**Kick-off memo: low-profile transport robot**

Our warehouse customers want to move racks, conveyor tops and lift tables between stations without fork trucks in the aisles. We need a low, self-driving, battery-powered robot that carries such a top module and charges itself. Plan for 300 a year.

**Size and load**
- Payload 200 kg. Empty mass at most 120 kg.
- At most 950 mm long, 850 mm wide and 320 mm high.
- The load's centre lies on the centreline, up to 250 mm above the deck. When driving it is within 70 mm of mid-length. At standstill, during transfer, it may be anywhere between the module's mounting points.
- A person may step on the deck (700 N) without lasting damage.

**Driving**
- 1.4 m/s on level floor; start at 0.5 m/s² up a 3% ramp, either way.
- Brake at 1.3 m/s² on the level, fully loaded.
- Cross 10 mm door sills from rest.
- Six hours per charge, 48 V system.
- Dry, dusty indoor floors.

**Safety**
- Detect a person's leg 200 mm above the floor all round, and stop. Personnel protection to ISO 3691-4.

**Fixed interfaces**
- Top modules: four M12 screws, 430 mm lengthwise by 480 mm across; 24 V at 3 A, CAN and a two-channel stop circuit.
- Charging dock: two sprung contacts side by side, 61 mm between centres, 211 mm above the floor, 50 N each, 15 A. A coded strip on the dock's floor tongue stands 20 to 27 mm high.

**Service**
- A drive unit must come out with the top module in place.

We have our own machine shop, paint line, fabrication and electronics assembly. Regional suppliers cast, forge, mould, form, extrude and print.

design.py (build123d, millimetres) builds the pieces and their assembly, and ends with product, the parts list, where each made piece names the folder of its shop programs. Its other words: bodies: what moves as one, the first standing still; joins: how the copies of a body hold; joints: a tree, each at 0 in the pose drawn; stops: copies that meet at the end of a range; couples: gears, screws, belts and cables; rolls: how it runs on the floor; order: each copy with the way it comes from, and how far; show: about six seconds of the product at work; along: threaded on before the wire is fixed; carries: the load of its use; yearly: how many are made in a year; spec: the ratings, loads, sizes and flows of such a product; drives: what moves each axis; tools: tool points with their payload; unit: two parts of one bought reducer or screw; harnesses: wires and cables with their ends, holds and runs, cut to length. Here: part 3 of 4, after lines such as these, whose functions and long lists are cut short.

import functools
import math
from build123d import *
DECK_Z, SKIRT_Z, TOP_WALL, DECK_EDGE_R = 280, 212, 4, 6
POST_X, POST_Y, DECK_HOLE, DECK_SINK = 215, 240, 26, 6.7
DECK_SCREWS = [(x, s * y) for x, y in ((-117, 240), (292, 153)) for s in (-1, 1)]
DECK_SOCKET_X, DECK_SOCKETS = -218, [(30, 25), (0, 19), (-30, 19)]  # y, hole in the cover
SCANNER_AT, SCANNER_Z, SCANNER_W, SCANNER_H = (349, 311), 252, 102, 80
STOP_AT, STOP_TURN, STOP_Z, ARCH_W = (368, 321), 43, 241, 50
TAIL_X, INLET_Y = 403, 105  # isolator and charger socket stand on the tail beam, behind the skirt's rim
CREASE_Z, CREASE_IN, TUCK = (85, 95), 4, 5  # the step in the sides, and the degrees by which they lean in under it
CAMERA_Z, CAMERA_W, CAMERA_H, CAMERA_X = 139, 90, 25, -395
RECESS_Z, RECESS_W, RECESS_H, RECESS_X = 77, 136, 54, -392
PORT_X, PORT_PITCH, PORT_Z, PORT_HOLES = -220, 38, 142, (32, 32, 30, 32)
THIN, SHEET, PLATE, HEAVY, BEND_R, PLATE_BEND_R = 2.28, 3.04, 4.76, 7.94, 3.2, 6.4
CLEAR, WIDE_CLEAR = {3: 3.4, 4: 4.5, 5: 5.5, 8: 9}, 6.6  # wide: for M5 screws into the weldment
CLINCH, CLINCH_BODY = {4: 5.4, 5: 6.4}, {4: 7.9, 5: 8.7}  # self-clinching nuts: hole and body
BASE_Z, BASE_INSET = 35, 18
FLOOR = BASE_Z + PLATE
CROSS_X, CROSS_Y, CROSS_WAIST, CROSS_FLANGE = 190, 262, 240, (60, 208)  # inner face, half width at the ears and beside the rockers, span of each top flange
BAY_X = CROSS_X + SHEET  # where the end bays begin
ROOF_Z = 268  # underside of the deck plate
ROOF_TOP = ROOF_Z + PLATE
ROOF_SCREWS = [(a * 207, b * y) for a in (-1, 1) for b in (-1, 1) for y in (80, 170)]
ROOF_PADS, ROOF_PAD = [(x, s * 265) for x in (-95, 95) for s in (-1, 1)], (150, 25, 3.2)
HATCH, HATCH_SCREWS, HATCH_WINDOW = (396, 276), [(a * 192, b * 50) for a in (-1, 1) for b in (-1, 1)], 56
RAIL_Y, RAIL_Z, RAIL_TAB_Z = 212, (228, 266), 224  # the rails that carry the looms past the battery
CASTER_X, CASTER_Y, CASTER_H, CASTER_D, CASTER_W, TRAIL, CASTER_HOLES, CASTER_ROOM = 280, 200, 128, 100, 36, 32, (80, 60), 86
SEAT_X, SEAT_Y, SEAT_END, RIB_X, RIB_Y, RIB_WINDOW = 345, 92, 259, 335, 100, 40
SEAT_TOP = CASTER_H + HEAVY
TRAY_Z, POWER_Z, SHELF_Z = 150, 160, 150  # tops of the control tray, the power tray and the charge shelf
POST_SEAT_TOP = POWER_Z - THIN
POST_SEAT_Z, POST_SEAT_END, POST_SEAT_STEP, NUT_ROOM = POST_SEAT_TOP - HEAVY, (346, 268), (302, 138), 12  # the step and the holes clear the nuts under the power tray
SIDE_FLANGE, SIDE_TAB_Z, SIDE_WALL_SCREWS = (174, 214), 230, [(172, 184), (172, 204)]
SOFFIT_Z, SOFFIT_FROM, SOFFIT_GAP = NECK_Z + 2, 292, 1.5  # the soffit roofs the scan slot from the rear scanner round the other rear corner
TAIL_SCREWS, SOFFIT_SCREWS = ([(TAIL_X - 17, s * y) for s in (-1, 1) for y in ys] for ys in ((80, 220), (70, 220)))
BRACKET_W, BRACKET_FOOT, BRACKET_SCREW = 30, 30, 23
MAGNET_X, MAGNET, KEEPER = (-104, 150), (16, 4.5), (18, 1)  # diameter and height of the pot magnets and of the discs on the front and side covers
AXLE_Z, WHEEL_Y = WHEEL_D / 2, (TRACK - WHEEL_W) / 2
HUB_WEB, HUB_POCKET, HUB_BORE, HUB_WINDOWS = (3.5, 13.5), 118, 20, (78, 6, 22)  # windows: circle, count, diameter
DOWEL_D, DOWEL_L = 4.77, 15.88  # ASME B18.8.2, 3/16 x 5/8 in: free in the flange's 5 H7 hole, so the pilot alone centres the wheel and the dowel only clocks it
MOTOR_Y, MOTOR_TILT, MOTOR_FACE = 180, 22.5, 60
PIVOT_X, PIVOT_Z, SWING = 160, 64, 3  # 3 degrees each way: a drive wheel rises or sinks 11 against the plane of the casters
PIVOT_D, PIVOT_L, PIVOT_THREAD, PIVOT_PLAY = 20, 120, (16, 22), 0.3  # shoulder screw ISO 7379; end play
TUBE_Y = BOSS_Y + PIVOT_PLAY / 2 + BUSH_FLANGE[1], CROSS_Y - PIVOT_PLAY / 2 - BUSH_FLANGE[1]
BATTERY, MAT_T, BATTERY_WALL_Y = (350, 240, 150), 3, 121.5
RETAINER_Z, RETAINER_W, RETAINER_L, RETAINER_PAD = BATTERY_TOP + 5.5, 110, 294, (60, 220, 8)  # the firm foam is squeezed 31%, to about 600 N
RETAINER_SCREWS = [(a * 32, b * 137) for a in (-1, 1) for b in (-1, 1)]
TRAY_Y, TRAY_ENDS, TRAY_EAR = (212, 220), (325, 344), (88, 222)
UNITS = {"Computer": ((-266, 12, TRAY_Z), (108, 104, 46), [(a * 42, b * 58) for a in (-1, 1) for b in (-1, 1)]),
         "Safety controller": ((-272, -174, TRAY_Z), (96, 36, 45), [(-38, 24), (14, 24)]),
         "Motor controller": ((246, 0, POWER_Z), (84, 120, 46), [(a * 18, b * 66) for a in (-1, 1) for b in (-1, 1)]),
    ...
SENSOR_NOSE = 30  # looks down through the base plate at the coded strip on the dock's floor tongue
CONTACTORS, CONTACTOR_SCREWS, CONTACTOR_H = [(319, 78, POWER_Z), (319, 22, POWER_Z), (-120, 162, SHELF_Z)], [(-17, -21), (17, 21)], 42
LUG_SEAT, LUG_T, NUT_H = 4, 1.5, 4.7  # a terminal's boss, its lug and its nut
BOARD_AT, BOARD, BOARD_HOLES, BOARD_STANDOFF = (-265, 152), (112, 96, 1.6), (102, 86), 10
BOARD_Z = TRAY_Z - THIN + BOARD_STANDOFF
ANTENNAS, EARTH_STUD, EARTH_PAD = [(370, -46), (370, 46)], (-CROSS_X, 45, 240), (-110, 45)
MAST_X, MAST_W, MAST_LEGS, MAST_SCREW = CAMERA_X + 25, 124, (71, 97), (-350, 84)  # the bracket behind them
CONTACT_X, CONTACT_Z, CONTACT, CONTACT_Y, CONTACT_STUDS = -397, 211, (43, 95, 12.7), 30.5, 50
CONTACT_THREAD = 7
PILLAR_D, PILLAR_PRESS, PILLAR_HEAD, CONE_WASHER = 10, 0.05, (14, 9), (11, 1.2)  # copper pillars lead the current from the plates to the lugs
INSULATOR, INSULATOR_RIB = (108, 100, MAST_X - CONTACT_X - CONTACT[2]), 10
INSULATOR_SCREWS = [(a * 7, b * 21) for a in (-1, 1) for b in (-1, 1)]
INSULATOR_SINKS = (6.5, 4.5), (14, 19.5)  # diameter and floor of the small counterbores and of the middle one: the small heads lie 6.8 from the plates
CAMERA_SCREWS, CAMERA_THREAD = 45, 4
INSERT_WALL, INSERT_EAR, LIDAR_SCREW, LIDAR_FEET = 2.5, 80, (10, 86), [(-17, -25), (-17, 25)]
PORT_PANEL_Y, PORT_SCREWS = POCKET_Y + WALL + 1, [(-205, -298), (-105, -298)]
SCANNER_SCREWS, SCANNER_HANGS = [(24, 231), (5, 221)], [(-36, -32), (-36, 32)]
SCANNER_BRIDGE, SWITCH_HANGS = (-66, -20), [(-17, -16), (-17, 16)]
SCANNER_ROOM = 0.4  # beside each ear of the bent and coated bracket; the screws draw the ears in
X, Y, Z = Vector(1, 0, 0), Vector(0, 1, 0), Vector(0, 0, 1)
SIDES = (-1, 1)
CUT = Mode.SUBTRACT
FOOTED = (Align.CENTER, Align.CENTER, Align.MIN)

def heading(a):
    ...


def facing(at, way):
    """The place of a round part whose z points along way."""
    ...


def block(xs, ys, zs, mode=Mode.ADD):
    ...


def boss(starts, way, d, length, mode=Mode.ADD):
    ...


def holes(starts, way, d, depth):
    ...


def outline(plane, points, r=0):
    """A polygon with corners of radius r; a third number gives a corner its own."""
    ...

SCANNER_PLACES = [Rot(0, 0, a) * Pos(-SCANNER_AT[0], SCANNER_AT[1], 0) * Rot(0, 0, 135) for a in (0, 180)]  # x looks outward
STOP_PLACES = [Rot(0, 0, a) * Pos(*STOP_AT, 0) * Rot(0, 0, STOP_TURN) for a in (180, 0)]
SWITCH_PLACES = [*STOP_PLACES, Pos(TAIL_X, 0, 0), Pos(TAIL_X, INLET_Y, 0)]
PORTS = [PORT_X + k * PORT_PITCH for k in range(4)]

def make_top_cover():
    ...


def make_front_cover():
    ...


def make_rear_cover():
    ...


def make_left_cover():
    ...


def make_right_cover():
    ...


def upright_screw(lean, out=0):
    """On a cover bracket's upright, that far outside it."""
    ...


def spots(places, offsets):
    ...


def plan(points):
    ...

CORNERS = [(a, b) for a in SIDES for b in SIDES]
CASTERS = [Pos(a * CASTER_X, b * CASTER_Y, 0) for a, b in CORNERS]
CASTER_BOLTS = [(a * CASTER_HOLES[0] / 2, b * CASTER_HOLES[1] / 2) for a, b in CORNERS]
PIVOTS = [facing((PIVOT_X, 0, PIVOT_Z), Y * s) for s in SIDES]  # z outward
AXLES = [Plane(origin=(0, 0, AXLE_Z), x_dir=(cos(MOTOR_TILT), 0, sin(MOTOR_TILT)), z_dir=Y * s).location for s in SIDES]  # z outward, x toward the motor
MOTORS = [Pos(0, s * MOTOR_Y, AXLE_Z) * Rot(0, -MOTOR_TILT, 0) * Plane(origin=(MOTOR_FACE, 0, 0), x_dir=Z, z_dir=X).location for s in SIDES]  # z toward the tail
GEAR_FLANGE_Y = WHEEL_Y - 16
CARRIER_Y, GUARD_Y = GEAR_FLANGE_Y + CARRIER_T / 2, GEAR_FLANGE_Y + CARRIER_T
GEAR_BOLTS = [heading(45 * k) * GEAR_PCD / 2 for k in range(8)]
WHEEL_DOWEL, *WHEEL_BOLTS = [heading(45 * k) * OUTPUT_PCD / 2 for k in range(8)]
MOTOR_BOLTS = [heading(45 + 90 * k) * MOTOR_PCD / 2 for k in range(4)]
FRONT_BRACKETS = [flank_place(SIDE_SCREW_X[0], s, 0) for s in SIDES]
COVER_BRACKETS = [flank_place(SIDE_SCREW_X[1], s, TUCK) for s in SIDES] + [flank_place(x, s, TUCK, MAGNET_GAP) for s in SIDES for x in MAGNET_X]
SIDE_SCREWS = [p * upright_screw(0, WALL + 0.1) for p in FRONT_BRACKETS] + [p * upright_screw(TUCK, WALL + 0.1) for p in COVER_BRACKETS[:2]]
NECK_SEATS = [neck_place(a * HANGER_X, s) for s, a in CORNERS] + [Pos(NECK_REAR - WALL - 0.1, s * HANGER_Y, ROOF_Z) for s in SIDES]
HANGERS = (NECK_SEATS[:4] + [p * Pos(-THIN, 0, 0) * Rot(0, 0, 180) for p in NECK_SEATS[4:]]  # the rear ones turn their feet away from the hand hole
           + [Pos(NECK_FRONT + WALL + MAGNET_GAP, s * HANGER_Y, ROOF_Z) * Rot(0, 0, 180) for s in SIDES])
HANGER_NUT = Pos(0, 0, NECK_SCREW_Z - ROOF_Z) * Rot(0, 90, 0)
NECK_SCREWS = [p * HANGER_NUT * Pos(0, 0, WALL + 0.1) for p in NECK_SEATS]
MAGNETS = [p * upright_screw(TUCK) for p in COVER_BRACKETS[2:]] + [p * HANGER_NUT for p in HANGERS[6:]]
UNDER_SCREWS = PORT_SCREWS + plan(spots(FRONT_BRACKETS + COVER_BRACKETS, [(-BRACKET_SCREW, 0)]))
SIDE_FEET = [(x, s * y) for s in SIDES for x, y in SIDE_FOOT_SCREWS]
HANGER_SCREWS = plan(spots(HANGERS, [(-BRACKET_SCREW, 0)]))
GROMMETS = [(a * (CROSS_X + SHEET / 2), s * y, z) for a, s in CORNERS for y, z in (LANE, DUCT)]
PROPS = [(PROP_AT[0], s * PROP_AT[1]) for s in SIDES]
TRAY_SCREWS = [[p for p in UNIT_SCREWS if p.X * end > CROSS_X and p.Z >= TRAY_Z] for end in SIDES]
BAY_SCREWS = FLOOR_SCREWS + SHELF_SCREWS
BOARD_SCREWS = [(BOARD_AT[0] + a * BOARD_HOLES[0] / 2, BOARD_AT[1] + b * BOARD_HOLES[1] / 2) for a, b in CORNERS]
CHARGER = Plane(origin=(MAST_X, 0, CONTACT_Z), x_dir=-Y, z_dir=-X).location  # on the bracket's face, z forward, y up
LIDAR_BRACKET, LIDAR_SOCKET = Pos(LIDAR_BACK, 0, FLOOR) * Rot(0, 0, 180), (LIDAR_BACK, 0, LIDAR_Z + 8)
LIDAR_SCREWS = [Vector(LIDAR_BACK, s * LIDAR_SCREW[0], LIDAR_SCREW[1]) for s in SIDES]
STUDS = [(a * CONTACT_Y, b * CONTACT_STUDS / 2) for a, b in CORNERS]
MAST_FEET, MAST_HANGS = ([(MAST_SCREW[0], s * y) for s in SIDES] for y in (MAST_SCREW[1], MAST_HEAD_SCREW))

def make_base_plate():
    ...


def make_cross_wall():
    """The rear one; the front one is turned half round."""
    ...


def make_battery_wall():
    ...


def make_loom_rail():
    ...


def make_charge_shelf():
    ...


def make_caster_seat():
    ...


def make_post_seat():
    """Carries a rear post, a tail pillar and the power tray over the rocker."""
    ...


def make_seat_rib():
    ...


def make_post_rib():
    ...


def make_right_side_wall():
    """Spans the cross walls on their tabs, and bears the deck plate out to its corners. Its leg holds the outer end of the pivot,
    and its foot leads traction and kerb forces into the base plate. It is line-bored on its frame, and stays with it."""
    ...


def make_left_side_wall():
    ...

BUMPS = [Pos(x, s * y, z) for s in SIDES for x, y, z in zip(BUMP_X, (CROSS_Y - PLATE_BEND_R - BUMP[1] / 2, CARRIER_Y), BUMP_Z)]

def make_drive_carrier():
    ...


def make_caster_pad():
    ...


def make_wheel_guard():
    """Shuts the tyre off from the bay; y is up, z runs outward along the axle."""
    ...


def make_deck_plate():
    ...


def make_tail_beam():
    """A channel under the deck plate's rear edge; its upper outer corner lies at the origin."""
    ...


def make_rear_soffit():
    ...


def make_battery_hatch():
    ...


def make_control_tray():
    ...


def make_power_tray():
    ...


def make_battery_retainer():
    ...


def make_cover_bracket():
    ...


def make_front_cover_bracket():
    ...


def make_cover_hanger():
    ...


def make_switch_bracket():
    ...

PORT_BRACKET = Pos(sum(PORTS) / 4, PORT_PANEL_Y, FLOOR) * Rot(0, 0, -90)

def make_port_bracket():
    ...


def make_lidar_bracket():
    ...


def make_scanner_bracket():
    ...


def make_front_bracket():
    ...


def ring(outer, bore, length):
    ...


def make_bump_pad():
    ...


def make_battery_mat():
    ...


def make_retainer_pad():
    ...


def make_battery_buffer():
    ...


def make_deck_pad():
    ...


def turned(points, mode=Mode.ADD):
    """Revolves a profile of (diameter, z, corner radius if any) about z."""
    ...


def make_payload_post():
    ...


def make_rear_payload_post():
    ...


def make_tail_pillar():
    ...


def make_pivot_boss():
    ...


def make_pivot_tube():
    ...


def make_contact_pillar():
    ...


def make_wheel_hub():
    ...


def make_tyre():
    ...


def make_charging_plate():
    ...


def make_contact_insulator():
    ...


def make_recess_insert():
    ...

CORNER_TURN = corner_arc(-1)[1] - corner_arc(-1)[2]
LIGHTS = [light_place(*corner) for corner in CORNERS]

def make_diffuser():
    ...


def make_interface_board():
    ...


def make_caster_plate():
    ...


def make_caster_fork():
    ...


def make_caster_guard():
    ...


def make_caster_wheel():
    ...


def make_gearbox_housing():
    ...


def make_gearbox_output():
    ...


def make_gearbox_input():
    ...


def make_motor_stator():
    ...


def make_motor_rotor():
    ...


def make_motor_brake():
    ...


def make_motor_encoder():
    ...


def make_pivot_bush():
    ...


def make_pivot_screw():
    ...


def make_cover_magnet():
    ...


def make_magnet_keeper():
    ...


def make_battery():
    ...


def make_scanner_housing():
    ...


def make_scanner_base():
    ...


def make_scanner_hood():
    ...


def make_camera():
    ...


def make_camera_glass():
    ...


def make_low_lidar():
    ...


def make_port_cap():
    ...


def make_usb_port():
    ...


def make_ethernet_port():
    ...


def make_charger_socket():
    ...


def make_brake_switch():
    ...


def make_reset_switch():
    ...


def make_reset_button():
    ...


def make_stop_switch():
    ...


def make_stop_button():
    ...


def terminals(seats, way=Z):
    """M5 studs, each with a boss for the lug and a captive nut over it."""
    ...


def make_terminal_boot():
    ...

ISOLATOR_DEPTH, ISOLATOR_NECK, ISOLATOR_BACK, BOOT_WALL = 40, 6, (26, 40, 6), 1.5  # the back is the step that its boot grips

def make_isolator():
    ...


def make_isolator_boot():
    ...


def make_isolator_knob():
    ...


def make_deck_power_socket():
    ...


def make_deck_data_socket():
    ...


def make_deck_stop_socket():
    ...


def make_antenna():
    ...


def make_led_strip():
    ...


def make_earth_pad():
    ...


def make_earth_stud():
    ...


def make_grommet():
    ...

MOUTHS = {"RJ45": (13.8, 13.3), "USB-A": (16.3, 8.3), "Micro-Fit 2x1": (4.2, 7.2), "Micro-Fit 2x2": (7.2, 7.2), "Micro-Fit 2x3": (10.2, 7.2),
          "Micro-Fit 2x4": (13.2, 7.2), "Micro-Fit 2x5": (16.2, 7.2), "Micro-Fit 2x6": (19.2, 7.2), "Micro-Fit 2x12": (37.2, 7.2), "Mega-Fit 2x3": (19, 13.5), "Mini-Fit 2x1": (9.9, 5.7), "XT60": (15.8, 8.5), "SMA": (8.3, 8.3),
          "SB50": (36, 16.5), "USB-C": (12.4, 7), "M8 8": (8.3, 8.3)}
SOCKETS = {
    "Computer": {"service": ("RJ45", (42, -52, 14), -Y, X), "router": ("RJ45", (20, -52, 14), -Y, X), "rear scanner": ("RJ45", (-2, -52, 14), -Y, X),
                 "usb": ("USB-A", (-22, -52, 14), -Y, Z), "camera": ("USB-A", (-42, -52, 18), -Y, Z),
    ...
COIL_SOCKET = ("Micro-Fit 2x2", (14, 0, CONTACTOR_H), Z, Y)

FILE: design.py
CONTACTOR_STUDS = [(-4, s * 11, CONTACTOR_H) for s in SIDES]
RETURN_STUDS = [(0, 17 * k, 14) for k in range(-2, 3)]  # converter, plates, charger socket, battery, drives
FEED_STUDS = [(14, -20, 18), (14, 32, 18)]  # of the switched bus, and of the battery bus
FUSE_STUDS = [(-14, 17 * k, 18) for k in range(-2, 3)]  # drives, precharge and converter on the switched bus; plates and charger socket on the battery bus
DIODE_STUDS = [(s * 16, 0, 20) for s in SIDES]  # anode, cathode


def socket_mouth(plug, at, out, row):
    with Locations(Plane(origin=at, x_dir=row, z_dir=-out).location):
        Box(*MOUTHS[plug], 2.5, align=FOOTED, mode=CUT)


def unit_feet(screws):
    for x, y in screws:
        extrude(outline(Plane.XY, [(x + a * 6.5, y + b * 6.5) for a, b in ((-1, -1), (1, -1), (1, 1), (-1, 1))]), 3, dir=Z)
    holes([(x, y, 0) for x, y in screws], Z, CLEAR[4], 3)


def unit_case(name, r=3):
    _, (length, width, height), screws = UNITS[name]
    with BuildSketch(mode=Mode.PRIVATE) as foot:
        RectangleRounded(length, width, r)
    extrude(foot.sketch, height)
    unit_feet(screws)
    for socket in SOCKETS.get(name, {}).values():
        socket_mouth(*socket)


def make_computer():
    with BuildPart() as unit:
        unit_case("Computer")
        with Locations((0, 0, UNITS["Computer"][1][2])):
            with GridLocations(8, 1, 12, 1):
                Box(5, 110, 18, mode=CUT)  # cooling fins
    return unit.part


def make_safety_controller():
    with BuildPart() as unit:
        unit_case("Safety controller")
    return unit.part


CONTROLLER_STUDS = [(28, s * 18, 46) for s in SIDES]


def make_motor_controller():
    with BuildPart() as unit:
        unit_case("Motor controller")
        terminals(CONTROLLER_STUDS)
    return unit.part


def make_router():
    with BuildPart() as unit:
        unit_case("Router")
    return unit.part


def make_converter():
    with BuildPart() as unit:
        unit_case("Converter")
    return unit.part


def make_sounder():
    with BuildPart() as unit:
        unit_case("Sounder", 14)
        holes([(0, 0, 0)], Z, 32, 4)
    return unit.part


def make_return_bar():
    with BuildPart() as unit:
        unit_case("Return bar")
        terminals(RETURN_STUDS)
    return unit.part


def make_fuse_block():
    with BuildPart() as unit:
        unit_case("Fuse block")
        terminals(FEED_STUDS + FUSE_STUDS)
        for _, y, z in FUSE_STUDS:
            block((-5, 5), (y - 6, y + 6), (z, z + 7))
    return unit.part


def make_precharge_relay():
    with BuildPart() as unit:
        unit_case("Precharge relay")
    return unit.part


def make_dock_sensor():
    with BuildPart() as unit:
        unit_case("Dock sensor")
        boss([(0, 0, 0)], -Z, SENSOR_NOSE, PLATE)
    return unit.part


def make_precharge_resistor():
    with BuildPart() as unit:
        unit_case("Precharge resistor")
    return unit.part


def make_blocking_diode():
    with BuildPart() as unit:
        unit_case("Blocking diode")
        terminals(DIODE_STUDS)
    return unit.part


def make_contactor():
    with BuildPart() as unit:
        turned([(0, 0), (44, 0), (44, CONTACTOR_H, 2), (0, CONTACTOR_H)])
        unit_feet(CONTACTOR_SCREWS)
        terminals(CONTACTOR_STUDS)
        socket_mouth(*COIL_SOCKET)
    return unit.part


# ---- Standard parts

def key_socket(z, flats, depth):
    with BuildSketch(Plane.XY.offset(z), mode=Mode.PRIVATE) as hexagon:
        RegularPolygon(flats / 2, 6, major_radius=False)
    extrude(hexagon.sketch, -depth, mode=CUT)


@functools.cache
def cap_screw(d, length):
    head, key = {3: (5.5, 2.5), 4: (7, 3), 5: (8.5, 4), 8: (13, 6)}[d]
    with BuildPart() as screw:  # ISO 4762
        turned([(0, -length), (0.8 * d, -length), (d, 0.1 * d - length), (d, 0), (head, 0), (head, 0.9 * d), (0.9 * head, d), (0, d)])
        key_socket(d, key, 0.55 * d)
    return screw.part


@functools.cache
def button_screw(d, length):
    head, key = {4: (7.6, 2.5), 5: (9.5, 3)}[d]
    with BuildPart() as screw:  # ISO 7380
        turned([(0, -length), (0.8 * d, -length), (d, 0.1 * d - length), (d, 0), (head, 0), (head, 0.08 * d), (0.8 * head, 0.34 * d), (0.45 * head, 0.55 * d), (0, 0.55 * d)])
        key_socket(0.55 * d, key, 0.35 * d)
    return screw.part


def make_deck_screw():
    with BuildPart() as screw:  # ISO 10642 M3x10
        turned([(0, -10), (2.4, -10), (3, -9.7), (3, -1.85), (6.7, 0), (0, 0)])
        key_socket(0, 2, 1.3)
    return screw.part


@functools.cache
def hex_nut(d, flats, height):
    with BuildPart() as nut:
        with BuildSketch():
            RegularPolygon(flats / 2, 6, major_radius=False)
            Circle(d / 2, mode=CUT)
        extrude(amount=height)
    return nut.part


def make_plate_nut():
    with BuildPart() as nut:
        add(ring(CONE_WASHER[0], CLEAR[5], CONE_WASHER[1]))  # the conical washer, pressed flat
        add(Pos(0, 0, CONE_WASHER[1]) * hex_nut(5, 8, NUT_H))
    return nut.part


@functools.cache
def clinch_nut(d):
    with BuildPart() as nut:
        turned([(d, -0.9), (CLINCH[d], -0.9), (CLINCH[d], 0), (CLINCH_BODY[d], 0), (CLINCH_BODY[d], 2), (d, 2)])
    return nut.part


def pin(d, start, end):
    with BuildPart() as part:
        turned([(0, start), (d - 1, start), (d, start + 0.5), (d, end - 0.5), (d - 1, end), (0, end)])
    return part.part


def placed(piece, places):
    return [place * piece for place in places]


def upon(points, z):
    return [Pos(x, y, z) for x, y in plan(points)]


def under(points, z):
    return [Pos(x, y, z) * Rot(180, 0, 0) for x, y in plan(points)]


HALF_TURNS = [Rot(0, 0, 180), Rot(0, 0, 0)]
RIBS = [Pos(0, s * (RIB_Y + PLATE / 2), 0) * turn for turn in HALF_TURNS for s in SIDES]
SEATS = [Plane(origin=(0, 0, (CASTER_H, POST_SEAT_Z)[a > 0] + HEAVY / 2), x_dir=X * a, z_dir=Z * (a * b)).location for a, b in CORNERS]
SWITCHES = [p * Plane(origin=(0, 0, STOP_Z), x_dir=Z, z_dir=X).location for p in SWITCH_PLACES]

PORT_PLACES = [Plane(origin=(x, PORT_PANEL_Y, PORT_Z), x_dir=Z, z_dir=-Y).location for x in PORTS]
TAIL = Pos(TAIL_X, 0, ROOF_Z)
BOOTED = [*(("Fuse block", stud, -90) for stud in FEED_STUDS), *(("Fuse block", stud, 180) for stud in FUSE_STUDS), ("Blocking diode", DIODE_STUDS[1], 30)]  # unit, stud, heading of the wire
DECK_SOCKET_PLACES = [Pos(DECK_SOCKET_X, y, ROOF_TOP) for y, _ in DECK_SOCKETS]


def nuts_in(piece, places, nuts):
    return [(f"{piece}-{k + 1}", place * nut) for k, place in enumerate(places) for nut in nuts]


# Self-clinching nuts, on the side away from the screw's head: the copy that each is pressed into, and its place
FRAME_NUTS = [  # M5
    *nuts_in("Cross wall", HALF_TURNS, [*under([p for p in ROOF_SCREWS if p[0] > 0], ROOF_Z - SHEET), *(facing((x, s * (CROSS_Y - SHEET), z), Y * -s) for s in SIDES for x, z in SIDE_WALL_SCREWS),
                                        *(facing((CROSS_X, s * TRAY_EAR[0], TRAY_EAR[1]), -X) for s in SIDES), facing((BAY_X, -EARTH_STUD[1], EARTH_STUD[2]), X)]),
    *nuts_in("Battery wall", HALF_TURNS, under([p for p in RETAINER_SCREWS if p[1] > 0], RETAINER_Z - SHEET)),
    *nuts_in("Scanner bracket", SCANNER_PLACES, under(SCANNER_HANGS, ROOF_Z - SHEET)),
    *nuts_in("Switch bracket", STOP_PLACES, under(SWITCH_HANGS, ROOF_Z - SHEET)),
    *nuts_in("Tail beam", [Location()], under(TAIL_SCREWS, ROOF_Z - SHEET)),
    *nuts_in("Cover hanger", HANGERS, under([(-BRACKET_SCREW, 0)], -THIN)),
    *nuts_in("Front bracket", [Location()], [*upon(MAST_FEET, FLOOR + SHEET), *under(MAST_HANGS, ROOF_Z - SHEET), facing((MAST_X + SHEET, 0, CONTACT_Z), X)])]
FOOT_NUT = Pos(-BRACKET_SCREW, 0, THIN)
BRACKET_NUTS = [  # M4
    *nuts_in("Front cover bracket", FRONT_BRACKETS, [FOOT_NUT, upright_screw(0, -THIN) * Rot(180, 0, 0)]),
    *nuts_in("Cover bracket", COVER_BRACKETS, [FOOT_NUT, upright_screw(TUCK, -THIN) * Rot(180, 0, 0)]),
    *nuts_in("Cover hanger", NECK_SEATS + HANGERS[6:], [HANGER_NUT * Pos(0, 0, -THIN) * Rot(180, 0, 0)]),
    *nuts_in("Port bracket", [Location()], upon(PORT_SCREWS, FLOOR + SHEET)),
    *nuts_in("Front bracket", [Location()], [facing((MAST_X + SHEET, s * INSERT_EAR, RECESS_Z), X) for s in SIDES]),
    *nuts_in("Control tray", [Location()], under(TRAY_SCREWS[0], TRAY_Z - THIN)),
    *nuts_in("Power tray", [Location()], under(TRAY_SCREWS[1], POWER_Z - THIN))]

if __name__ == "__main__":
    assembly = Compound(children=[
        Location() * make_base_plate(),  # Base plate-1
        *placed(make_cross_wall(), HALF_TURNS),  # Cross wall
        *placed(make_battery_wall(), HALF_TURNS),  # Battery wall
        *placed(make_seat_rib(), RIBS[:2]),  # Seat rib
        *placed(make_post_rib(), RIBS[2:]),  # Post rib
        *placed(make_caster_seat(), SEATS[:2]),  # Caster seat
        *placed(make_post_seat(), SEATS[2:]),  # Post seat
        *placed(make_payload_post(), [Pos(-POST_X, s * POST_Y, SEAT_TOP) for s in SIDES]),  # Payload post
        *placed(make_rear_payload_post(), [Pos(POST_X, s * POST_Y, POST_SEAT_TOP) for s in SIDES]),  # Rear payload post
        *placed(make_pivot_boss(), [p * Pos(0, 0, BATTERY_WALL_Y + SHEET) for p in PIVOTS]),  # Pivot boss
        Location() * make_charge_shelf(),  # Charge shelf-1
        *placed(make_loom_rail(), [Pos(0, s * RAIL_Y, 0) for s in SIDES]),  # Loom rail
        *placed(make_grommet(), [facing(p, X) for p in GROMMETS]),  # Grommet
        facing(EARTH_STUD, X) * make_earth_stud(),  # Earth stud-1
        *placed(clinch_nut(5), [place for _, place in FRAME_NUTS]),  # Frame nut
        *placed(clinch_nut(4), [place for _, place in BRACKET_NUTS]),  # Bracket nut

        *placed(make_caster_plate(), CASTERS),  # Caster plate
        *placed(make_caster_fork(), CASTERS),  # Caster fork
        *placed(make_caster_guard(), [p * Pos(-TRAIL, 0, 0) for p in CASTERS]),  # Caster guard
        *placed(make_caster_wheel(), [p * facing((-TRAIL, 0, CASTER_D / 2), Y) for p in CASTERS]),  # Caster wheel
        *placed(cap_screw(8, 12), under(spots(CASTERS, CASTER_BOLTS), CASTER_H - 4)),  # Caster screw

        Location() * make_left_side_wall(),  # Left side wall-1
        Location() * make_right_side_wall(),  # Right side wall-1
        *placed(button_screw(5, 10), upon(SIDE_FEET, FLOOR + PLATE)),  # Side foot screw
        *placed(button_screw(5, 10), [facing((a * x, s * (CROSS_Y + PLATE), z), Y * s) for s, a in CORNERS for x, z in SIDE_WALL_SCREWS]),  # Side wall screw
        *placed(make_pivot_screw(), [p * Pos(0, 0, CROSS_Y + PLATE) for p in PIVOTS]),  # Pivot screw
        *placed(make_bump_pad(), BUMPS),  # Bump pad
        *placed(make_drive_carrier(), [Pos(0, s * CARRIER_Y, 0) for s in SIDES]),  # Drive carrier
        *placed(make_pivot_tube(), [p * Pos(0, 0, TUBE_Y[0]) for p in PIVOTS]),  # Pivot tube
        *placed(make_pivot_bush(), [p * end for p in PIVOTS for end in (Pos(0, 0, TUBE_Y[0]) * Rot(180, 0, 0), Pos(0, 0, TUBE_Y[1]))]),  # Pivot bush
        *placed(make_caster_pad(), [p * Pos(0, 0, CASTER_H + HEAVY / 2) * Rot(turn, 0, 0) for p, turn in zip(CASTERS[2:], (180, 0))]),  # Caster pad
        *placed(make_wheel_guard(), [Plane(origin=(0, s * GUARD_Y, 0), x_dir=X * -s, z_dir=Y * s).location for s in SIDES]),  # Wheel guard
        *placed(make_gearbox_housing(), AXLES),  # Gearbox housing
        *placed(make_gearbox_output(), AXLES),  # Gearbox output
        *placed(make_gearbox_input(), MOTORS),  # Gearbox input
        *placed(button_screw(5, 20), [a * Pos(p + Z * (GUARD_Y + THIN)) for a in AXLES for p in GEAR_BOLTS]),  # Gearbox screw
        *placed(make_motor_stator(), MOTORS),  # Motor stator
        *placed(make_motor_rotor(), MOTORS),  # Motor rotor
        *placed(make_motor_brake(), MOTORS),  # Motor brake
        *placed(make_motor_encoder(), MOTORS),  # Motor encoder
        *placed(cap_screw(5, 16), [m * Pos(p + Z * 7) for m in MOTORS for p in MOTOR_BOLTS]),  # Motor screw
        *placed(make_wheel_hub(), [a * Pos(0, 0, WHEEL_Y) for a in AXLES]),  # Wheel hub
        *placed(make_tyre(), [a * Pos(0, 0, WHEEL_Y) for a in AXLES]),  # Tyre
        *placed(pin(DOWEL_D, -DOWEL_L, 0), [a * Pos(WHEEL_DOWEL + Z * (WHEEL_Y + HUB_WEB[1])) for a in AXLES]),  # Wheel dowel
        *placed(cap_screw(5, 20), [a * Pos(p + Z * (WHEEL_Y + HUB_WEB[1])) for a in AXLES for p in WHEEL_BOLTS]),  # Wheel screw

        Location() * make_battery(),  # Battery-1
        *placed(make_battery_mat(), [Pos(-110, 0, FLOOR), Pos(110, 0, FLOOR)]),  # Battery mat
        Pos(0, 0, RETAINER_Z - RETAINER_PAD[2]) * make_retainer_pad(),  # Retainer pad-1
        *placed(make_battery_buffer(), [turn * Pos(BATTERY[0] / 2, 0, 115) * Rot(0, 90, 0) for turn in HALF_TURNS]),  # Battery buffer
        Pos(0, 0, RETAINER_Z) * make_battery_retainer(),  # Battery retainer-1
        *placed(button_screw(5, 10), upon(RETAINER_SCREWS, RETAINER_Z + THIN)),  # Retainer screw

        Location() * make_control_tray(),  # Control tray-1
        Location() * make_power_tray(),  # Power tray-1
        *placed(button_screw(5, 8), [facing((a * (BAY_X + THIN), b * TRAY_EAR[0], TRAY_EAR[1]), X * a) for a, b in CORNERS]),  # Tray screw
        *placed(cap_screw(4, 8), [Pos(p + Z * 3) for p in TRAY_SCREWS[0] + TRAY_SCREWS[1] + BAY_SCREWS]),  # Unit screw
        Pos(UNITS["Computer"][0]) * make_computer(),  # Computer-1
        Pos(UNITS["Safety controller"][0]) * make_safety_controller(),  # Safety controller-1
        Pos(UNITS["Motor controller"][0]) * make_motor_controller(),  # Motor controller-1
        Pos(UNITS["Router"][0]) * make_router(),  # Router-1
        Pos(UNITS["Return bar"][0]) * make_return_bar(),  # Return bar-1
        Pos(UNITS["Fuse block"][0]) * make_fuse_block(),  # Fuse block-1
        Pos(UNITS["Precharge resistor"][0]) * make_precharge_resistor(),  # Precharge resistor-1
        Pos(UNITS["Precharge relay"][0]) * make_precharge_relay(),  # Precharge relay-1
        Pos(UNITS["Dock sensor"][0]) * make_dock_sensor(),  # Dock sensor-1
        Pos(UNITS["Blocking diode"][0]) * make_blocking_diode(),  # Blocking diode-1
        Pos(UNITS["Converter"][0]) * make_converter(),  # Converter-1
        Pos(UNITS["Sounder"][0]) * make_sounder(),  # Sounder-1
        *placed(make_contactor(), map(Pos, CONTACTORS)),  # Contactor
        *placed(make_terminal_boot(), [Pos(UNITS[unit][0]) * Pos(stud) * Rot(0, 0, turn) for unit, stud, turn in BOOTED]),  # Terminal boot
        Pos(*BOARD_AT, BOARD_Z) * make_interface_board(),  # Interface board-1
        *placed(ring(4.2, 3, BOARD_STANDOFF), upon(BOARD_SCREWS, TRAY_Z - THIN)),  # Board standoff
        *placed(cap_screw(3, 8), upon(BOARD_SCREWS, BOARD_Z + BOARD[2])),  # Board screw

        Location() * make_front_bracket(),  # Front bracket-1
        *placed(button_screw(5, 10), under(MAST_FEET, BASE_Z) + upon(MAST_HANGS, ROOF_TOP)),  # Front bracket screw
        CHARGER * make_contact_insulator(),  # Contact insulator-1
        *placed(cap_screw(3, 8), [CHARGER * p for p in upon(INSULATOR_SCREWS, INSULATOR_SINKS[0][1])]),  # Insulator screw
        CHARGER * Pos(0, 0, INSULATOR_SINKS[1][1]) * cap_screw(5, 25),  # Insulator centre screw-1
        *placed(make_charging_plate(), [CHARGER * Pos(s * CONTACT_Y, 0, INSULATOR[2]) for s in SIDES]),  # Charging plate
        *placed(pin(5, -40, 0), [CHARGER * p for p in upon(STUDS, INSULATOR[2] + CONTACT_THREAD - 1.2)]),  # Plate stud
        *placed(make_contact_pillar(), [CHARGER * p for p in upon(STUDS, 0)]),  # Contact pillar
        *placed(make_plate_nut(), [CHARGER * p for p in under(STUDS[::2], -PILLAR_HEAD[1]) + under(STUDS[1::2], -PILLAR_HEAD[1] - LUG_T)]),  # Plate nut
        Location() * make_camera(),  # Camera-1
        Location() * make_camera_glass(),  # Camera glass-1
        *placed(cap_screw(3, 6), [facing((MAST_X + SHEET, s * CAMERA_SCREWS / 2, CAMERA_Z), X) for s in SIDES]),  # Camera screw
        Location() * make_recess_insert(),  # Recess insert-1
        Location() * make_low_lidar(),  # Low lidar-1
        LIDAR_BRACKET * make_lidar_bracket(),  # Lidar bracket-1
        *placed(cap_screw(3, 8), [facing(p + X * THIN, X) for p in LIDAR_SCREWS]),  # Lidar screw
        *placed(button_screw(4, 8), upon(spots([LIDAR_BRACKET], LIDAR_FEET), FLOOR + THIN)),  # Lidar bracket screw
        *placed(button_screw(4, 8), [facing((MAST_X - INSERT_WALL, s * INSERT_EAR, RECESS_Z), -X) for s in SIDES]),  # Insert screw

        PORT_BRACKET * make_port_bracket(),  # Port bracket-1
        PORT_PLACES[0] * make_usb_port(),  # USB port-1
        PORT_PLACES[1] * make_ethernet_port(),  # Ethernet port-1
        *placed(make_port_cap(), PORT_PLACES[:2] + SWITCHES[3:]),  # Port cap
        PORT_PLACES[2] * make_brake_switch(),  # Brake switch-1
        PORT_PLACES[3] * make_reset_switch(),  # Reset switch-1
        PORT_PLACES[3] * make_reset_button(),  # Reset button-1
        *placed(hex_nut(22, 26, 5), [p * Pos(0, 0, -SHEET - 5) for p in PORT_PLACES + SWITCHES[:2] + SWITCHES[3:]] + [SWITCHES[2]]),  # Panel nut

        *placed(make_tail_pillar(), upon(PROPS, POWER_Z)),  # Tail pillar
        *placed(button_screw(5, 20), under(PROPS, POST_SEAT_Z)),  # Pillar foot screw
        *placed(button_screw(5, 10), upon(PROPS, ROOF_Z)),  # Pillar head screw
        TAIL * make_tail_beam(),  # Tail beam-1
        Location() * make_rear_soffit(),  # Rear soffit-1
        *placed(make_deck_screw(), under(SOFFIT_SCREWS, SOFFIT_Z)),  # Soffit screw
        SWITCHES[2] * make_isolator(),  # Isolator-1
        SWITCHES[2] * make_isolator_knob(),  # Isolator knob-1
        SWITCHES[2] * make_isolator_boot(),  # Isolator boot-1
        SWITCHES[3] * make_charger_socket(),  # Charger socket-1

        Location() * make_deck_plate(),  # Deck plate-1
        *placed(button_screw(5, 10), upon(ROOF_SCREWS + TAIL_SCREWS, ROOF_TOP)),  # Deck plate screw
        *placed(ring(4.2, 3, 8), upon(DECK_SCREWS, ROOF_Z)),  # Deck standoff
        *placed(make_deck_pad(), upon(ROOF_PADS, ROOF_TOP)),  # Deck pad
        Pos(0, 0, ROOF_TOP) * make_battery_hatch(),  # Battery hatch-1
        *placed(make_deck_screw(), upon(HATCH_SCREWS, ROOF_TOP + SHEET)),  # Hatch screw
        *placed(make_switch_bracket(), [Pos(0, 0, ROOF_Z) * p for p in STOP_PLACES]),  # Switch bracket
        *placed(button_screw(5, 10), upon(spots(STOP_PLACES, SWITCH_HANGS), ROOF_TOP)),  # Switch bracket screw
        *placed(make_stop_switch(), SWITCHES[:2]),  # Stop switch
        *placed(make_stop_button(), SWITCHES[:2]),  # Stop button
        DECK_SOCKET_PLACES[0] * make_deck_power_socket(),  # Deck power socket-1
        DECK_SOCKET_PLACES[1] * make_deck_data_socket(),  # Deck data socket-1
        DECK_SOCKET_PLACES[2] * make_deck_stop_socket(),  # Deck stop socket-1
        *placed(hex_nut(16, 19, 4), [p * Pos(0, 0, -PLATE - 4) for p in DECK_SOCKET_PLACES]),  # Socket nut
        *placed(make_antenna(), upon(ANTENNAS, ROOF_TOP)),  # Antenna

        *placed(make_scanner_bracket(), SCANNER_PLACES),  # Scanner bracket
        *placed(make_scanner_housing(), SCANNER_PLACES),  # Scanner housing
        *placed(make_scanner_base(), SCANNER_PLACES),  # Scanner base
        *placed(make_scanner_hood(), SCANNER_PLACES),  # Scanner hood
        *placed(button_screw(5, 10), [p * facing((x, s * (SCANNER_W / 2 + SCANNER_ROOM + SHEET), z), Y * s) for p in SCANNER_PLACES for s in SIDES for x, z in SCANNER_SCREWS]),  # Scanner screw
        *placed(button_screw(5, 10), upon(spots(SCANNER_PLACES, SCANNER_HANGS), ROOF_TOP)),  # Scanner bracket screw

        Location() * make_top_cover(),  # Top cover-1
        Location() * make_front_cover(),  # Front cover-1
        Location() * make_rear_cover(),  # Rear cover-1
        Location() * make_left_cover(),  # Left cover-1
        Location() * make_right_cover(),  # Right cover-1
        *placed(make_diffuser(), LIGHTS),  # Diffuser
        *placed(make_led_strip(), LIGHTS),  # LED strip
        *placed(make_front_cover_bracket(), FRONT_BRACKETS),  # Front cover bracket
        *placed(make_cover_bracket(), COVER_BRACKETS),  # Cover bracket
        *placed(make_cover_hanger(), HANGERS),  # Cover hanger
        *placed(button_screw(4, 10), under(UNDER_SCREWS, BASE_Z)),  # Bracket screw
        *placed(button_screw(5, 10), upon(HANGER_SCREWS, ROOF_TOP)),  # Hanger screw
        *placed(button_screw(4, 8), SIDE_SCREWS),  # Cover screw
        *placed(button_screw(4, 8), NECK_SCREWS),  # Neck screw
        *placed(make_cover_magnet(), MAGNETS),  # Cover magnet
        *placed(make_magnet_keeper(), [p * Pos(0, 0, MAGNET[1]) for p in MAGNETS]),  # Magnet keeper
        *placed(make_deck_screw(), upon(DECK_SCREWS, DECK_Z)),  # Deck screw
        Pos(*EARTH_PAD, DECK_Z - TOP_WALL) * make_earth_pad(),  # Earth pad-1
    ])


# ---- The product

def copies(name, count, first=1):
    return [f"{name}-{k}" for k in range(first, first + count)]


def share(name, k, count=1):
    """The copies that belong to the k-th of several like assemblies."""
    return copies(name, count, k * count + 1)


def one_each(k, *names):
    return [f"{name}-{k + 1}" for name in names]


def made(material, finish, *names, **more):
    return {name: {"folder": name.lower().replace(" ", "_"), "material": material, "finish": finish, **more} for name in names}


def standard(size, *names, **more):
    return {name: {"bought": size, **more} for name in names}


def bought(name, finish, grams, threads=(), **more):
    return {"bought": name, "finish": finish, "grams": grams, **({"threads": list(threads)} if threads else {}), **more}


def tapped(starts, way, d, depth, male=False, pitch=None):
    pitch = pitch or {3: 0.5, 4: 0.7, 5: 0.8, 16: 1.5, 22: 1}[d]
    return [{"male": male, "d": d, "pitch": pitch, "from": Vector(p), "to": Vector(p) + way * depth} for p in starts]


def put(names, way=None, travel=60):
    return {"put": [names] if isinstance(names, str) else names, **({"from": way, "travel": travel} if way is not None else {})}


def group(name, *steps):
    return {"group": name, "steps": list(steps)}


def way_of(place, axis=Z):
    return (place * Pos(axis)).position - place.position


STEEL, BLACK = "mild steel S235", "#1c1d20 paint"
MOTOR = "brushless servo motor 48 V 400 W 3000 rpm, 60 mm flange, with 24 V 1.5 Nm spring brake and a safety encoder with separate SSI and sin/cos outputs"
GEARBOX = "right-angle planetary gearbox 15:1, size 64, sealed flange output on taper roller bearings, 2.4 kN radial"
CASTER = "swivel castor 100 mm, polyurethane wheel, double ball race, foot guard, 150 kg"
SCANNER = "safety laser scanner 275 degrees 24 V 4 W, with two pairs of field-select inputs"
CAMERA = "stereo depth camera 90 x 25 x 25, USB 5 V 2 W"
STOP = "emergency stop button 22 mm, twist release, 2 NC, 24 V 2 A, with a 4-pin header"
RESET = "push button 22 mm, 1 NO, 24 V 2 A"
BARREL = tapped([(0, 0, 0)], -Z, 22, 12, male=True)
PORT_THREADS = BARREL + tapped([(0, 0, 7)], Z, 22, 6, male=True)
SOCKET_THREAD = tapped([(0, 0, 0)], -Z, 16, 10, male=True)
HANDS = ("left", "right")
CORNER_NAMES = [f"{end} {hand}" for end in ("front", "rear") for hand in HANDS]

PIECES = {
    **made("ABS", "#d3d8dd plastic", "Top cover"),
    **made("ABS", "#e8261c plastic", "Front cover", "Rear cover"),
    **made("ABS", "#a3a6ab plastic", "Left cover", "Right cover"),
    **made("acrylic", "white plastic", "Diffuser"),
    **made("ABS", "#87929c plastic", "Recess insert"),
    **made("ABS", "black plastic", "Rear soffit"),
    **made(STEEL, BLACK, "Base plate", "Cross wall", "Battery wall", "Seat rib", "Post rib", "Caster seat", "Post seat", "Payload post", "Rear payload post", "Charge shelf", "Loom rail"),
    **made(STEEL, BLACK, "Pivot boss", "Left side wall", "Right side wall", "Drive carrier", "Pivot tube", "Caster pad"),
    **made(STEEL, BLACK, "Scanner bracket", "Switch bracket", "Front bracket", "Port bracket", "Tail beam"),
    **made(STEEL, "zinc steel", "Cover bracket", "Front cover bracket", "Cover hanger", "Lidar bracket", "Battery retainer", "Tail pillar"),
    **made("aluminium 5052-H32", "aluminium", "Control tray", "Power tray", "Wheel guard"),
    **made("aluminium 6061-T6", BLACK, "Deck plate"),
    **made("aluminium 6061-T6", "aluminium", "Battery hatch"),
    **made(STEEL, "blackened steel", "Wheel hub"),
    **made("rubber NR", "black rubber", "Bump pad", "Battery mat"),
    **made("copper", "copper", "Contact pillar"),
    **made("TPU", "#c9a227 plastic", "Tyre"),
    **made("foam", "black foam", "Battery buffer", "Retainer pad", "Deck pad"),
    **made("copper", "#96604f copper", "Charging plate", threads=tapped([(0, s * CONTACT_STUDS / 2, 0) for s in SIDES], Z, 5, CONTACT_THREAD)),
    **made("phenolic laminate", "#6b4038 plastic", "Contact insulator"),
    **made("FR4", "green", "Interface board"),
    "Caster plate": bought(CASTER, "zinc steel", 380),
    "Caster fork": bought(CASTER, "zinc steel", 420),
    "Caster guard": bought(CASTER, "#3c3a38 paint", 150),
    "Caster wheel": bought(CASTER, "#3c3a38 rubber", 450),
    "Gearbox housing": bought(GEARBOX, "blackened steel", 1150, tapped([p + Z * GEAR_FLANGE_Y for p in GEAR_BOLTS], -Z, 5, 10)
                              + tapped([(MOTOR_FACE, p.X, MOTOR_Y + p.Y) for p in MOTOR_BOLTS], -X, 5, 14)),
    "Gearbox output": bought(GEARBOX, "steel", 700, tapped([p + Z * (WHEEL_Y + HUB_WEB[0]) for p in WHEEL_BOLTS], -Z, 5, 12)),
    "Gearbox input": bought(GEARBOX, "steel", 150),
    "Motor stator": bought(MOTOR, "aluminium", 950),
    "Motor rotor": bought(MOTOR, "steel", 380),
    "Motor brake": bought(MOTOR, "blackened steel", 380),
    "Motor encoder": bought(MOTOR, "black plastic", 90),
    "Wheel dowel": bought("hardened dowel pin 3/16 x 5/8 in, ASME B18.8.2", "steel", 2.2),
    "Pivot bush": bought("flanged plain bearing 20 x 23 x 21.5, self-lubricating, ISO 3547", "#55585c plastic", 4),
    "Pivot screw": bought("shoulder screw ISO 7379 20 x 120, M16, 12.9", "blackened steel", 390, tapped([(0, 0, -PIVOT_L)], -Z, *PIVOT_THREAD, male=True, pitch=2)),
    "Battery": bought("LiFePO4 battery pack 48 V 30 Ah in a steel case, with BMS protection that wakes on a charger, thermistor, 40 A fuse and CAN", "#2f4f7f paint", 17000),
    "Computer": bought("fanless computer 24 V 25 W, 4 LAN, 2 USB, CAN", "#33363b paint", 850),
    "Safety controller": bought("safety controller 24 V 4 W with a speed monitor for two sin/cos encoders and three 6 A relay contacts", "#e6c619 plastic", 280),
    "Motor controller": bought("two-channel servo controller 48 V, 2 x 15 A, 30 A peak, with SS1, STO and brake outputs", "#26282c paint", 750),
    "Router": bought("dual-band WLAN router 24 V 4 W", "aluminium", 180),
    "Return bar": bought("bus bar 100 A, five M5 studs", "black plastic", 90),
    "Fuse block": bought("split-bus fuse block 58 V with M5 studs: blade fuses 30 A, 1 A and 10 A on one feed, 20 A and 10 A on the other", "#8c1d18 plastic", 180),
    "Precharge relay": bought("force-guided relay module, 1 NO 60 V 3 A DC and 1 NC, coil 24 V 1 W, screw terminals", "#d9d6cc plastic", 45),
    "Dock sensor": bought("coded non-contact safety switch 24 V 1 W, two OSSD outputs, 20 mm range, with lead", "#e6c619 plastic", 70),
    "Terminal boot": bought("insulating boot for an M5 stud terminal", "#c0281e rubber", 2, material="rubber"),
    "Isolator boot": bought("insulating rear boot for a battery isolator", "#c0281e rubber", 6, material="rubber"),
    "Precharge resistor": bought("aluminium-housed wirewound resistor 22 ohm 25 W, with leads", "aluminium", 20),
    "Blocking diode": bought("ideal-diode module 100 V 50 A, two M5 studs", "#26282c paint", 70),
    "Converter": bought("DC-DC converter 48 V to 24 V 8 A", "aluminium", 380),
    "Sounder": bought("warning sounder 24 V 1 W", "black plastic", 50),
    "Contactor": bought("sealed DC contactor 60 V 50 A, coil 24 V 3 W, with mirror contact", "#d9d6cc plastic", 190),
    "Isolator": bought("rotary battery isolator switch 60 V 100 A", "black plastic", 150, tapped([(0, 0, 0)], Z, 22, ISOLATOR_NECK, male=True)),
    "Isolator knob": bought("isolator handle for an 8 mm square shaft", "#d8261c plastic", 20),
    "Scanner housing": bought(SCANNER, "#43464b paint", 430, [t for s in SIDES for t in tapped([(x, s * SCANNER_W / 2, z) for x, z in SCANNER_SCREWS], Y * -s, 5, 9)]),
    "Scanner base": bought(SCANNER, "#e3d935 paint", 130),
    "Scanner hood": bought(SCANNER, "#383b41 plastic", 110),
    "Camera": bought(CAMERA, "aluminium", 68, tapped([(MAST_X, s * CAMERA_SCREWS / 2, CAMERA_Z) for s in SIDES], -X, 3, CAMERA_THREAD)),
    "Camera glass": bought(CAMERA, "#050506 plastic", 5),
    "Low lidar": bought("compact 2D lidar 5 V 1 W", "#8d97a3 plastic", 60, tapped(LIDAR_SCREWS, -X, 3, 7)),
    "Stop switch": bought(STOP, "#dfe02c plastic", 45, BARREL),
    "Stop button": bought(STOP, "#e8261c plastic", 15),
    "Reset switch": bought(RESET, "#2f4a3c plastic", 25, BARREL),
    "Reset button": bought(RESET, "#1f52d6 plastic", 5),
    "Brake switch": bought("brake release button 22 mm, 1 NO, 24 V 2 A", "#2c2d30 plastic", 28, BARREL),
    "USB port": bought("panel USB-A coupler 22 mm", "black plastic", 25, PORT_THREADS),
    "Ethernet port": bought("panel RJ45 coupler 22 mm", "black plastic", 25, PORT_THREADS),
    "Charger socket": bought("keyed, touch-proof panel socket 22 mm for a cable charger, 60 V 10 A, with a pilot contact that the plug opens, screw terminals", "black plastic", 30, PORT_THREADS),
    "Port cap": bought("screw cap with tether for a 22 mm coupler", "#585c61 plastic", 6, tapped([(0, 0, 7)], Z, 22, 7)),
    "Panel nut": bought("panel nut M22x1", "black plastic", 3, tapped([(0, 0, 0)], Z, 22, 5)),
    "Deck power socket": bought("M12 power panel socket, T-coded, with cap and leads", "chrome", 35, SOCKET_THREAD),
    "Deck data socket": bought("M12 panel socket, A-coded, 5 poles, with leads", "chrome", 20, SOCKET_THREAD),
    "Deck stop socket": bought("M12 panel socket, A-coded, 8 poles, with bridging plug and leads", "chrome", 24, SOCKET_THREAD),

    "Socket nut": bought("panel nut M16x1.5", "chrome", 4, tapped([(0, 0, 0)], Z, 16, 4)),
    "Antenna": bought("adhesive puck antenna 2.4 and 5 GHz, SMA", "black plastic", 25),
    "LED strip": bought("adhesive LED strip in silicone 24 V 2 W", "white plastic", 18),
    "Earth pad": bought("adhesive earthing foil with 4.8 mm tab", "copper", 4),
    "Earth stud": bought("earthing stud M5 with captive nut", "brass", 8, tapped([(0, 0, 0)], -Z, 5, 6, male=True)),
    "Grommet": bought("rubber grommet 26 x 32 for 3 mm sheet", "black rubber", 5, material="rubber"),
    "Cover magnet": bought("neodymium pot magnet 16 x 4.5 with M4 stud, 60 N", "chrome", 8, tapped([(0, 0, 0)], -Z, 4, 6, male=True)),
    "Magnet keeper": bought("self-adhesive steel disc 18 x 1 for magnets", "zinc steel", 2),
    "Plate nut": bought("hexagon nut M5 with captive conical spring washer", "zinc steel", 2, tapped([(0, 0, CONE_WASHER[1])], Z, 5, NUT_H)),
    # Every screw goes in with a dry thread-locking patch; the charging plates' studs, pillars and nuts are left bare and greased for contact
    **standard("ISO4762 M8x12", "Caster screw"),
    **standard("ISO4762 M5x16", "Motor screw"),
    **standard("ISO7380 M5x20", "Gearbox screw", "Pillar foot screw"),
    **standard("ISO4762 M5x20", "Wheel screw"),
    **standard("ISO4762 M5x25", "Insulator centre screw", finish="blackened steel"),
    **standard("ISO4762 M3x8", "Insulator screw", finish="blackened steel"),
    **standard("ISO4762 M4x8", "Unit screw"),
    **standard("ISO4762 M3x8", "Board screw", "Lidar screw"),
    **standard("ISO4762 M3x6", "Camera screw"),
    **standard("ISO7380 M5x10", "Retainer screw", "Deck plate screw", "Scanner screw", "Scanner bracket screw", "Front bracket screw", "Switch bracket screw", "Hanger screw",
               "Side wall screw", "Side foot screw", "Pillar head screw", finish="zinc steel"),
    **standard("ISO7380 M5x8", "Tray screw", finish="zinc steel"),
    **standard("ISO7380 M4x10", "Bracket screw", finish="zinc steel"),
    **standard("ISO7380 M4x8", "Cover screw", "Insert screw", "Lidar bracket screw", finish="zinc steel"),
    **standard("ISO7380 M4x8", "Neck screw", finish="blackened steel"),
    **standard("ISO10642 M3x10", "Deck screw", "Hatch screw", "Soffit screw", finish="zinc steel"),
    **standard("ROD M5x40", "Plate stud", finish="brass"),
    **standard("CLINCH M5", "Frame nut"),
    **standard("CLINCH M4", "Bracket nut"),
    **standard("STANDOFF M3x10", "Board standoff"),
    **standard("STANDOFF M3x8", "Deck standoff"),
}

BODIES, JOINTS = {"frame": ["Base plate-1"]}, []
for k, (hand, side) in enumerate(zip(HANDS, SIDES)):
    BODIES[f"{hand} rocker"] = (one_each(k, "Drive carrier", "Pivot tube", "Caster pad", "Wheel guard", "Gearbox housing", "Motor stator", "Motor brake", "Motor encoder")
                                + share("Pivot bush", k, 2) + share("Gearbox screw", k, 8) + share("Motor screw", k, 4) + share("Caster plate", k + 2) + share("Caster screw", k + 2, 4))
    BODIES[f"{hand} wheel"] = one_each(k, "Gearbox output", "Wheel hub", "Tyre", "Wheel dowel") + share("Wheel screw", k, 7)
    BODIES[f"{hand} rotor"] = one_each(k, "Motor rotor", "Gearbox input")
    JOINTS += [{"name": f"{hand} suspension", "type": "hinge", "on": "frame", "moves": f"{hand} rocker", "at": [PIVOT_X, side * sum(TUBE_Y) / 2, PIVOT_Z], "axis": Y,
                "range": [-SWING, SWING], "holds_by": "load"},
               {"name": f"{hand} wheel", "type": "hinge", "on": f"{hand} rocker", "moves": f"{hand} wheel", "at": [0, side * GEAR_FLANGE_Y, AXLE_Z], "axis": Y},
               {"name": f"{hand} rotor", "type": "hinge", "on": f"{hand} rocker", "moves": f"{hand} rotor", "at": MOTORS[k].position, "axis": way_of(MOTORS[k])}]
for k, (name, place) in enumerate(zip(CORNER_NAMES, CASTERS)):
    BODIES[f"{name} fork"], BODIES[f"{name} caster"] = one_each(k, "Caster fork", "Caster guard"), share("Caster wheel", k)
    JOINTS += [{"name": f"{name} swivel", "type": "hinge", "on": "frame" if k < 2 else f"{HANDS[k - 2]} rocker", "moves": f"{name} fork", "at": place.position + Z * 112, "axis": Z},
               {"name": f"{name} caster", "type": "hinge", "on": f"{name} fork", "moves": f"{name} caster", "at": place.position + Vector(-TRAIL, 0, CASTER_D / 2), "axis": Y}]

FRONT_UNIT_SCREWS, REAR_UNIT_SCREWS = map(len, TRAY_SCREWS)
CLINCHED = [(f"{name}-{k + 1}", host, place) for name, nuts in (("Frame nut", FRAME_NUTS), ("Bracket nut", BRACKET_NUTS)) for k, (host, place) in enumerate(nuts)]
COVERS = ["Left cover-1", "Right cover-1", "Front cover-1", "Rear cover-1"]
FRAME_RIBS, FRAME_SEATS, POSTS = (copies(front, 2) + copies(rear, 2) for front, rear in (("Seat rib", "Post rib"), ("Caster seat", "Post seat"), ("Payload post", "Rear payload post")))
JOINS = [
    # MIG stitch welds, unbroken under the pivot bosses; the posts are welded last, screwed by their heads to a drilled plate that sets their pattern and height
    *([wall, "Base plate-1", "weld"] for wall in copies("Cross wall", 2) + copies("Battery wall", 2) + FRAME_RIBS),
    *([wall, cross, "weld"] for wall in copies("Battery wall", 2) + copies("Loom rail", 2) for cross in copies("Cross wall", 2)),
    *([seat, other, "weld"] for k, seat in enumerate(FRAME_SEATS) for other in (FRAME_RIBS[k], POSTS[k], f"Cross wall-{k // 2 + 1}")),
    *([rib, f"Cross wall-{k // 2 + 1}", "weld"] for k, rib in enumerate(FRAME_RIBS)),
    *([*one_each(k, "Pivot boss", "Battery wall"), "weld"] for k in range(2)), ["Charge shelf-1", "Battery wall-2", "weld"],
    *([*one_each(k, piece, "Drive carrier"), "weld"] for k in range(2) for piece in ("Pivot tube", "Caster pad")),
    *([f"Pivot bush-{k + 1}", f"Pivot tube-{k // 2 + 1}", "press"] for k in range(4)),
    *([pillar, "Contact insulator-1", "press"] for pillar in copies("Contact pillar", 4)),
    *([*one_each(k, "Tyre", "Wheel hub"), "overmould"] for k in range(2)),
    *([*one_each(k, "Wheel dowel", "Wheel hub"), "press"] for k in range(2)),  # flush with the web, with the loose wheel lying on a ring anvil
    *([nut, host, "press"] for nut, host, _ in CLINCHED),
    *([standoff, "Control tray-1", "press"] for standoff in copies("Board standoff", 4)),
    *([standoff, "Deck plate-1", "press"] for standoff in copies("Deck standoff", 4)),
    ["Isolator knob-1", "Isolator-1", "press"],  # its own centre screw holds it on the square shaft, which makes a quarter turn
    ["Isolator boot-1", "Isolator-1", "press"], *([f"Terminal boot-{k + 1}", f"{unit}-1", "press"] for k, (unit, _, _) in enumerate(BOOTED)),
    *([*one_each(k, "Magnet keeper", "Cover magnet"), "magnet"] for k in range(len(MAGNETS))),
    # Methacrylate adhesive on the diffusers, clear tape on the LED strips; pads, mats, buffers, keepers and antennas are self-adhesive
    *([f"Magnet keeper-{k + 1}", COVERS[k // 2], "glue"] for k in range(len(MAGNETS))),
    *([f"Diffuser-{k + 1}", other, "glue"] for k in range(4) for other in (COVERS[2 + k // 2], f"LED strip-{k + 1}")),
    *([piece, "Deck plate-1", "glue"] for piece in copies("Deck pad", 4) + copies("Antenna", 2)),
    *([mat, "Base plate-1", "glue"] for mat in copies("Battery mat", 2)), ["Retainer pad-1", "Battery retainer-1", "glue"],
    *([*one_each(k, "Battery buffer", "Cross wall"), "glue"] for k in range(2)),
    *([bump, on, "glue"] for k in range(2) for bump, on in zip(share("Bump pad", k, 2), (f"{HANDS[k].title()} side wall-1", f"Post seat-{k + 1}"))),
    ["Earth pad-1", "Top cover-1", "glue"],
]


def clinch_steps():
    """Each sheet piece gets its nuts on the press, before it is welded or screwed in."""
    return [group(f"clinched {piece}", put(piece), *(put(nut, way_of(place), 8) for nut, host, place in CLINCHED if host == piece))
            for piece in dict.fromkeys(host for _, host, _ in CLINCHED)]


def clinched(*names):
    return [f"@clinched {name}" for name in names]


def drive_steps(k):
    hand, out, tail = HANDS[k], Y * SIDES[k], way_of(MOTORS[k])
    return [group(f"{hand} wheel", put(share("Wheel hub", k)), {"put": share("Tyre", k), "in_place": "poured"},  # injected round the grooved, knurled and phosphated hub
                  put(share("Wheel dowel", k), out, 50)),
            group(f"{hand} drive", put(share("Drive carrier", k)), put(share("Pivot tube", k), -out), put(share("Caster pad", k), Z),
                  *(put(bush, out * s, 30) for bush, s in zip(share("Pivot bush", k, 2), SIDES)),
                  put(one_each(k, "Gearbox housing", "Gearbox output", "Gearbox input"), -out), put(share("Wheel guard", k), out), put(share("Gearbox screw", k, 8), out, 30),
                  put(one_each(k, "Motor stator", "Motor rotor", "Motor brake", "Motor encoder"), tail), put(share("Motor screw", k, 4), tail, 140),
                  put(f"@{hand} wheel", out), put(share("Wheel screw", k, 7), out)),
            group(f"{hand} wall", put(f"{hand.title()} side wall-1"), put(f"Bump pad-{2 * k + 1}", -Z, 20)),
            put(f"@{hand} drive", out, 230), put(f"@{hand} wall", out), put(share("Pivot screw", k), out, 160),
            put(share("Side wall screw", k, 4), out, 20), put(share("Side foot screw", k, 2), Z, 20)]


def scanner_steps(k):
    place = SCANNER_PLACES[k]
    return [group(f"scanner {k + 1}", put(clinched(*share("Scanner bracket", k))), put(one_each(k, "Scanner housing", "Scanner base", "Scanner hood"), -Z),
                  *(put(share("Scanner screw", 2 * k + j, 2), way_of(place, Y * s), 20) for j, s in enumerate(SIDES))),
            put(f"@scanner {k + 1}", way_of(place, X), 140), put(share("Scanner bracket screw", k, 2), Z, 20)]


def neck_screw_steps(k):
    return [put(f"Neck screw-{j + 1}", way_of(NECK_SCREWS[j]), 20) for j in (2 * k, 2 * k + 1)]


def side_cover_steps(k):
    """Two screws and two magnets: it comes off with the top cover and the load in place."""
    out = Y * SIDES[k]
    return [group(f"{HANDS[k]} side", put(COVERS[k]), put(share("Magnet keeper", k, 2), -out, 110)), put(f"@{HANDS[k]} side", out, 120), *neck_screw_steps(k)]


def end_cover_steps(k):
    name, out = ("front end", "rear end")[k], X * SIDES[k]
    lights = [put(f"{piece}-{j + 1}", way_of(LIGHTS[j], -heading(CORNER_TURN / 2)), 100) for j in (2 * k, 2 * k + 1) for piece in ("Diffuser", "LED strip")]
    screws = [put(f"Cover screw-{j + 1}", way_of(SIDE_SCREWS[j]), 20) for j in (2 * k, 2 * k + 1)]
    if k:
        return [group(name, put(COVERS[3]), *lights), put(f"@{name}", out, 220), *screws, *neck_screw_steps(2)]
    return [group(name, put(COVERS[2]), *lights, put(share("Magnet keeper", 2, 2), -out, 160)),
            {"put": [f"@{name}"], "path": [[-38, 0, 0], [0, -5, 0], [-200, 0, 0]]}, *screws]  # a step aside takes it past the scanner


ORDER = [
    *clinch_steps(),
    *(group(f"{hand} battery wall", put(clinched(*share("Battery wall", k))), put(share("Pivot boss", k), Y * SIDES[k])) for k, hand in enumerate(HANDS)),
    group("walls", put(clinched("Cross wall-1")), put([f"@{hand} battery wall" for hand in HANDS], X), put(copies("Loom rail", 2), X), put(clinched("Cross wall-2"), X),
          *(put(pieces[2 * k:2 * k + 2], X * end, 170) for pieces in (FRAME_RIBS, FRAME_SEATS) for k, end in enumerate(SIDES)), put("Charge shelf-1", Y)),
    put("Base plate-1"), put("@walls", Z), put(POSTS, Z, 150),
    put(copies("Grommet", 4), -X, 30), put(copies("Grommet", 4, 5), X, 30), put("Earth stud-1", X, 20),
    put(copies("Bump pad", 4)[1::2], -Z, 130), put("Converter-1", Y, 220), put(["Sounder-1", "Dock sensor-1", "Contactor-3", "Blocking diode-1"], Z, 240),
    put(copies("Unit screw", len(BAY_SCREWS), FRONT_UNIT_SCREWS + REAR_UNIT_SCREWS + 1), Z, 240),
    *drive_steps(0), *drive_steps(1),
    *(put(one_each(k, "Caster plate", "Caster fork", "Caster guard", "Caster wheel"), -Z, 130) for k in range(4)),
    *({"put": copies("Caster screw", 16)[j::4], "path": [[0, 0, -42], [0, 33 * side, 0], [0, 0, -110]]} for j, side in enumerate(SIDES)),  # round the guards
    put(copies("Caster screw", 16)[2::4] + copies("Caster screw", 16)[3::4], -Z, 140),
    group("low lidar", put("Lidar bracket-1"), put("Low lidar-1", -X), put(copies("Lidar screw", 2), X, 30)),
    put("@low lidar", Z), put(copies("Lidar bracket screw", 2), Z, 80),
    group("insulator", put("Contact insulator-1"), put(copies("Contact pillar", 4), X)),
    group("charging block", put(clinched("Front bracket-1")), put("@insulator", -X), put(copies("Insulator screw", 4) + ["Insulator centre screw-1"], -X),
          put(copies("Charging plate", 2), -X), put(copies("Plate stud", 4), X), put(copies("Plate nut", 2), X), put(["Camera-1", "Camera glass-1"], -X), put(copies("Camera screw", 2), X),
          put("Recess insert-1", -X), put(copies("Insert screw", 2), -X)),
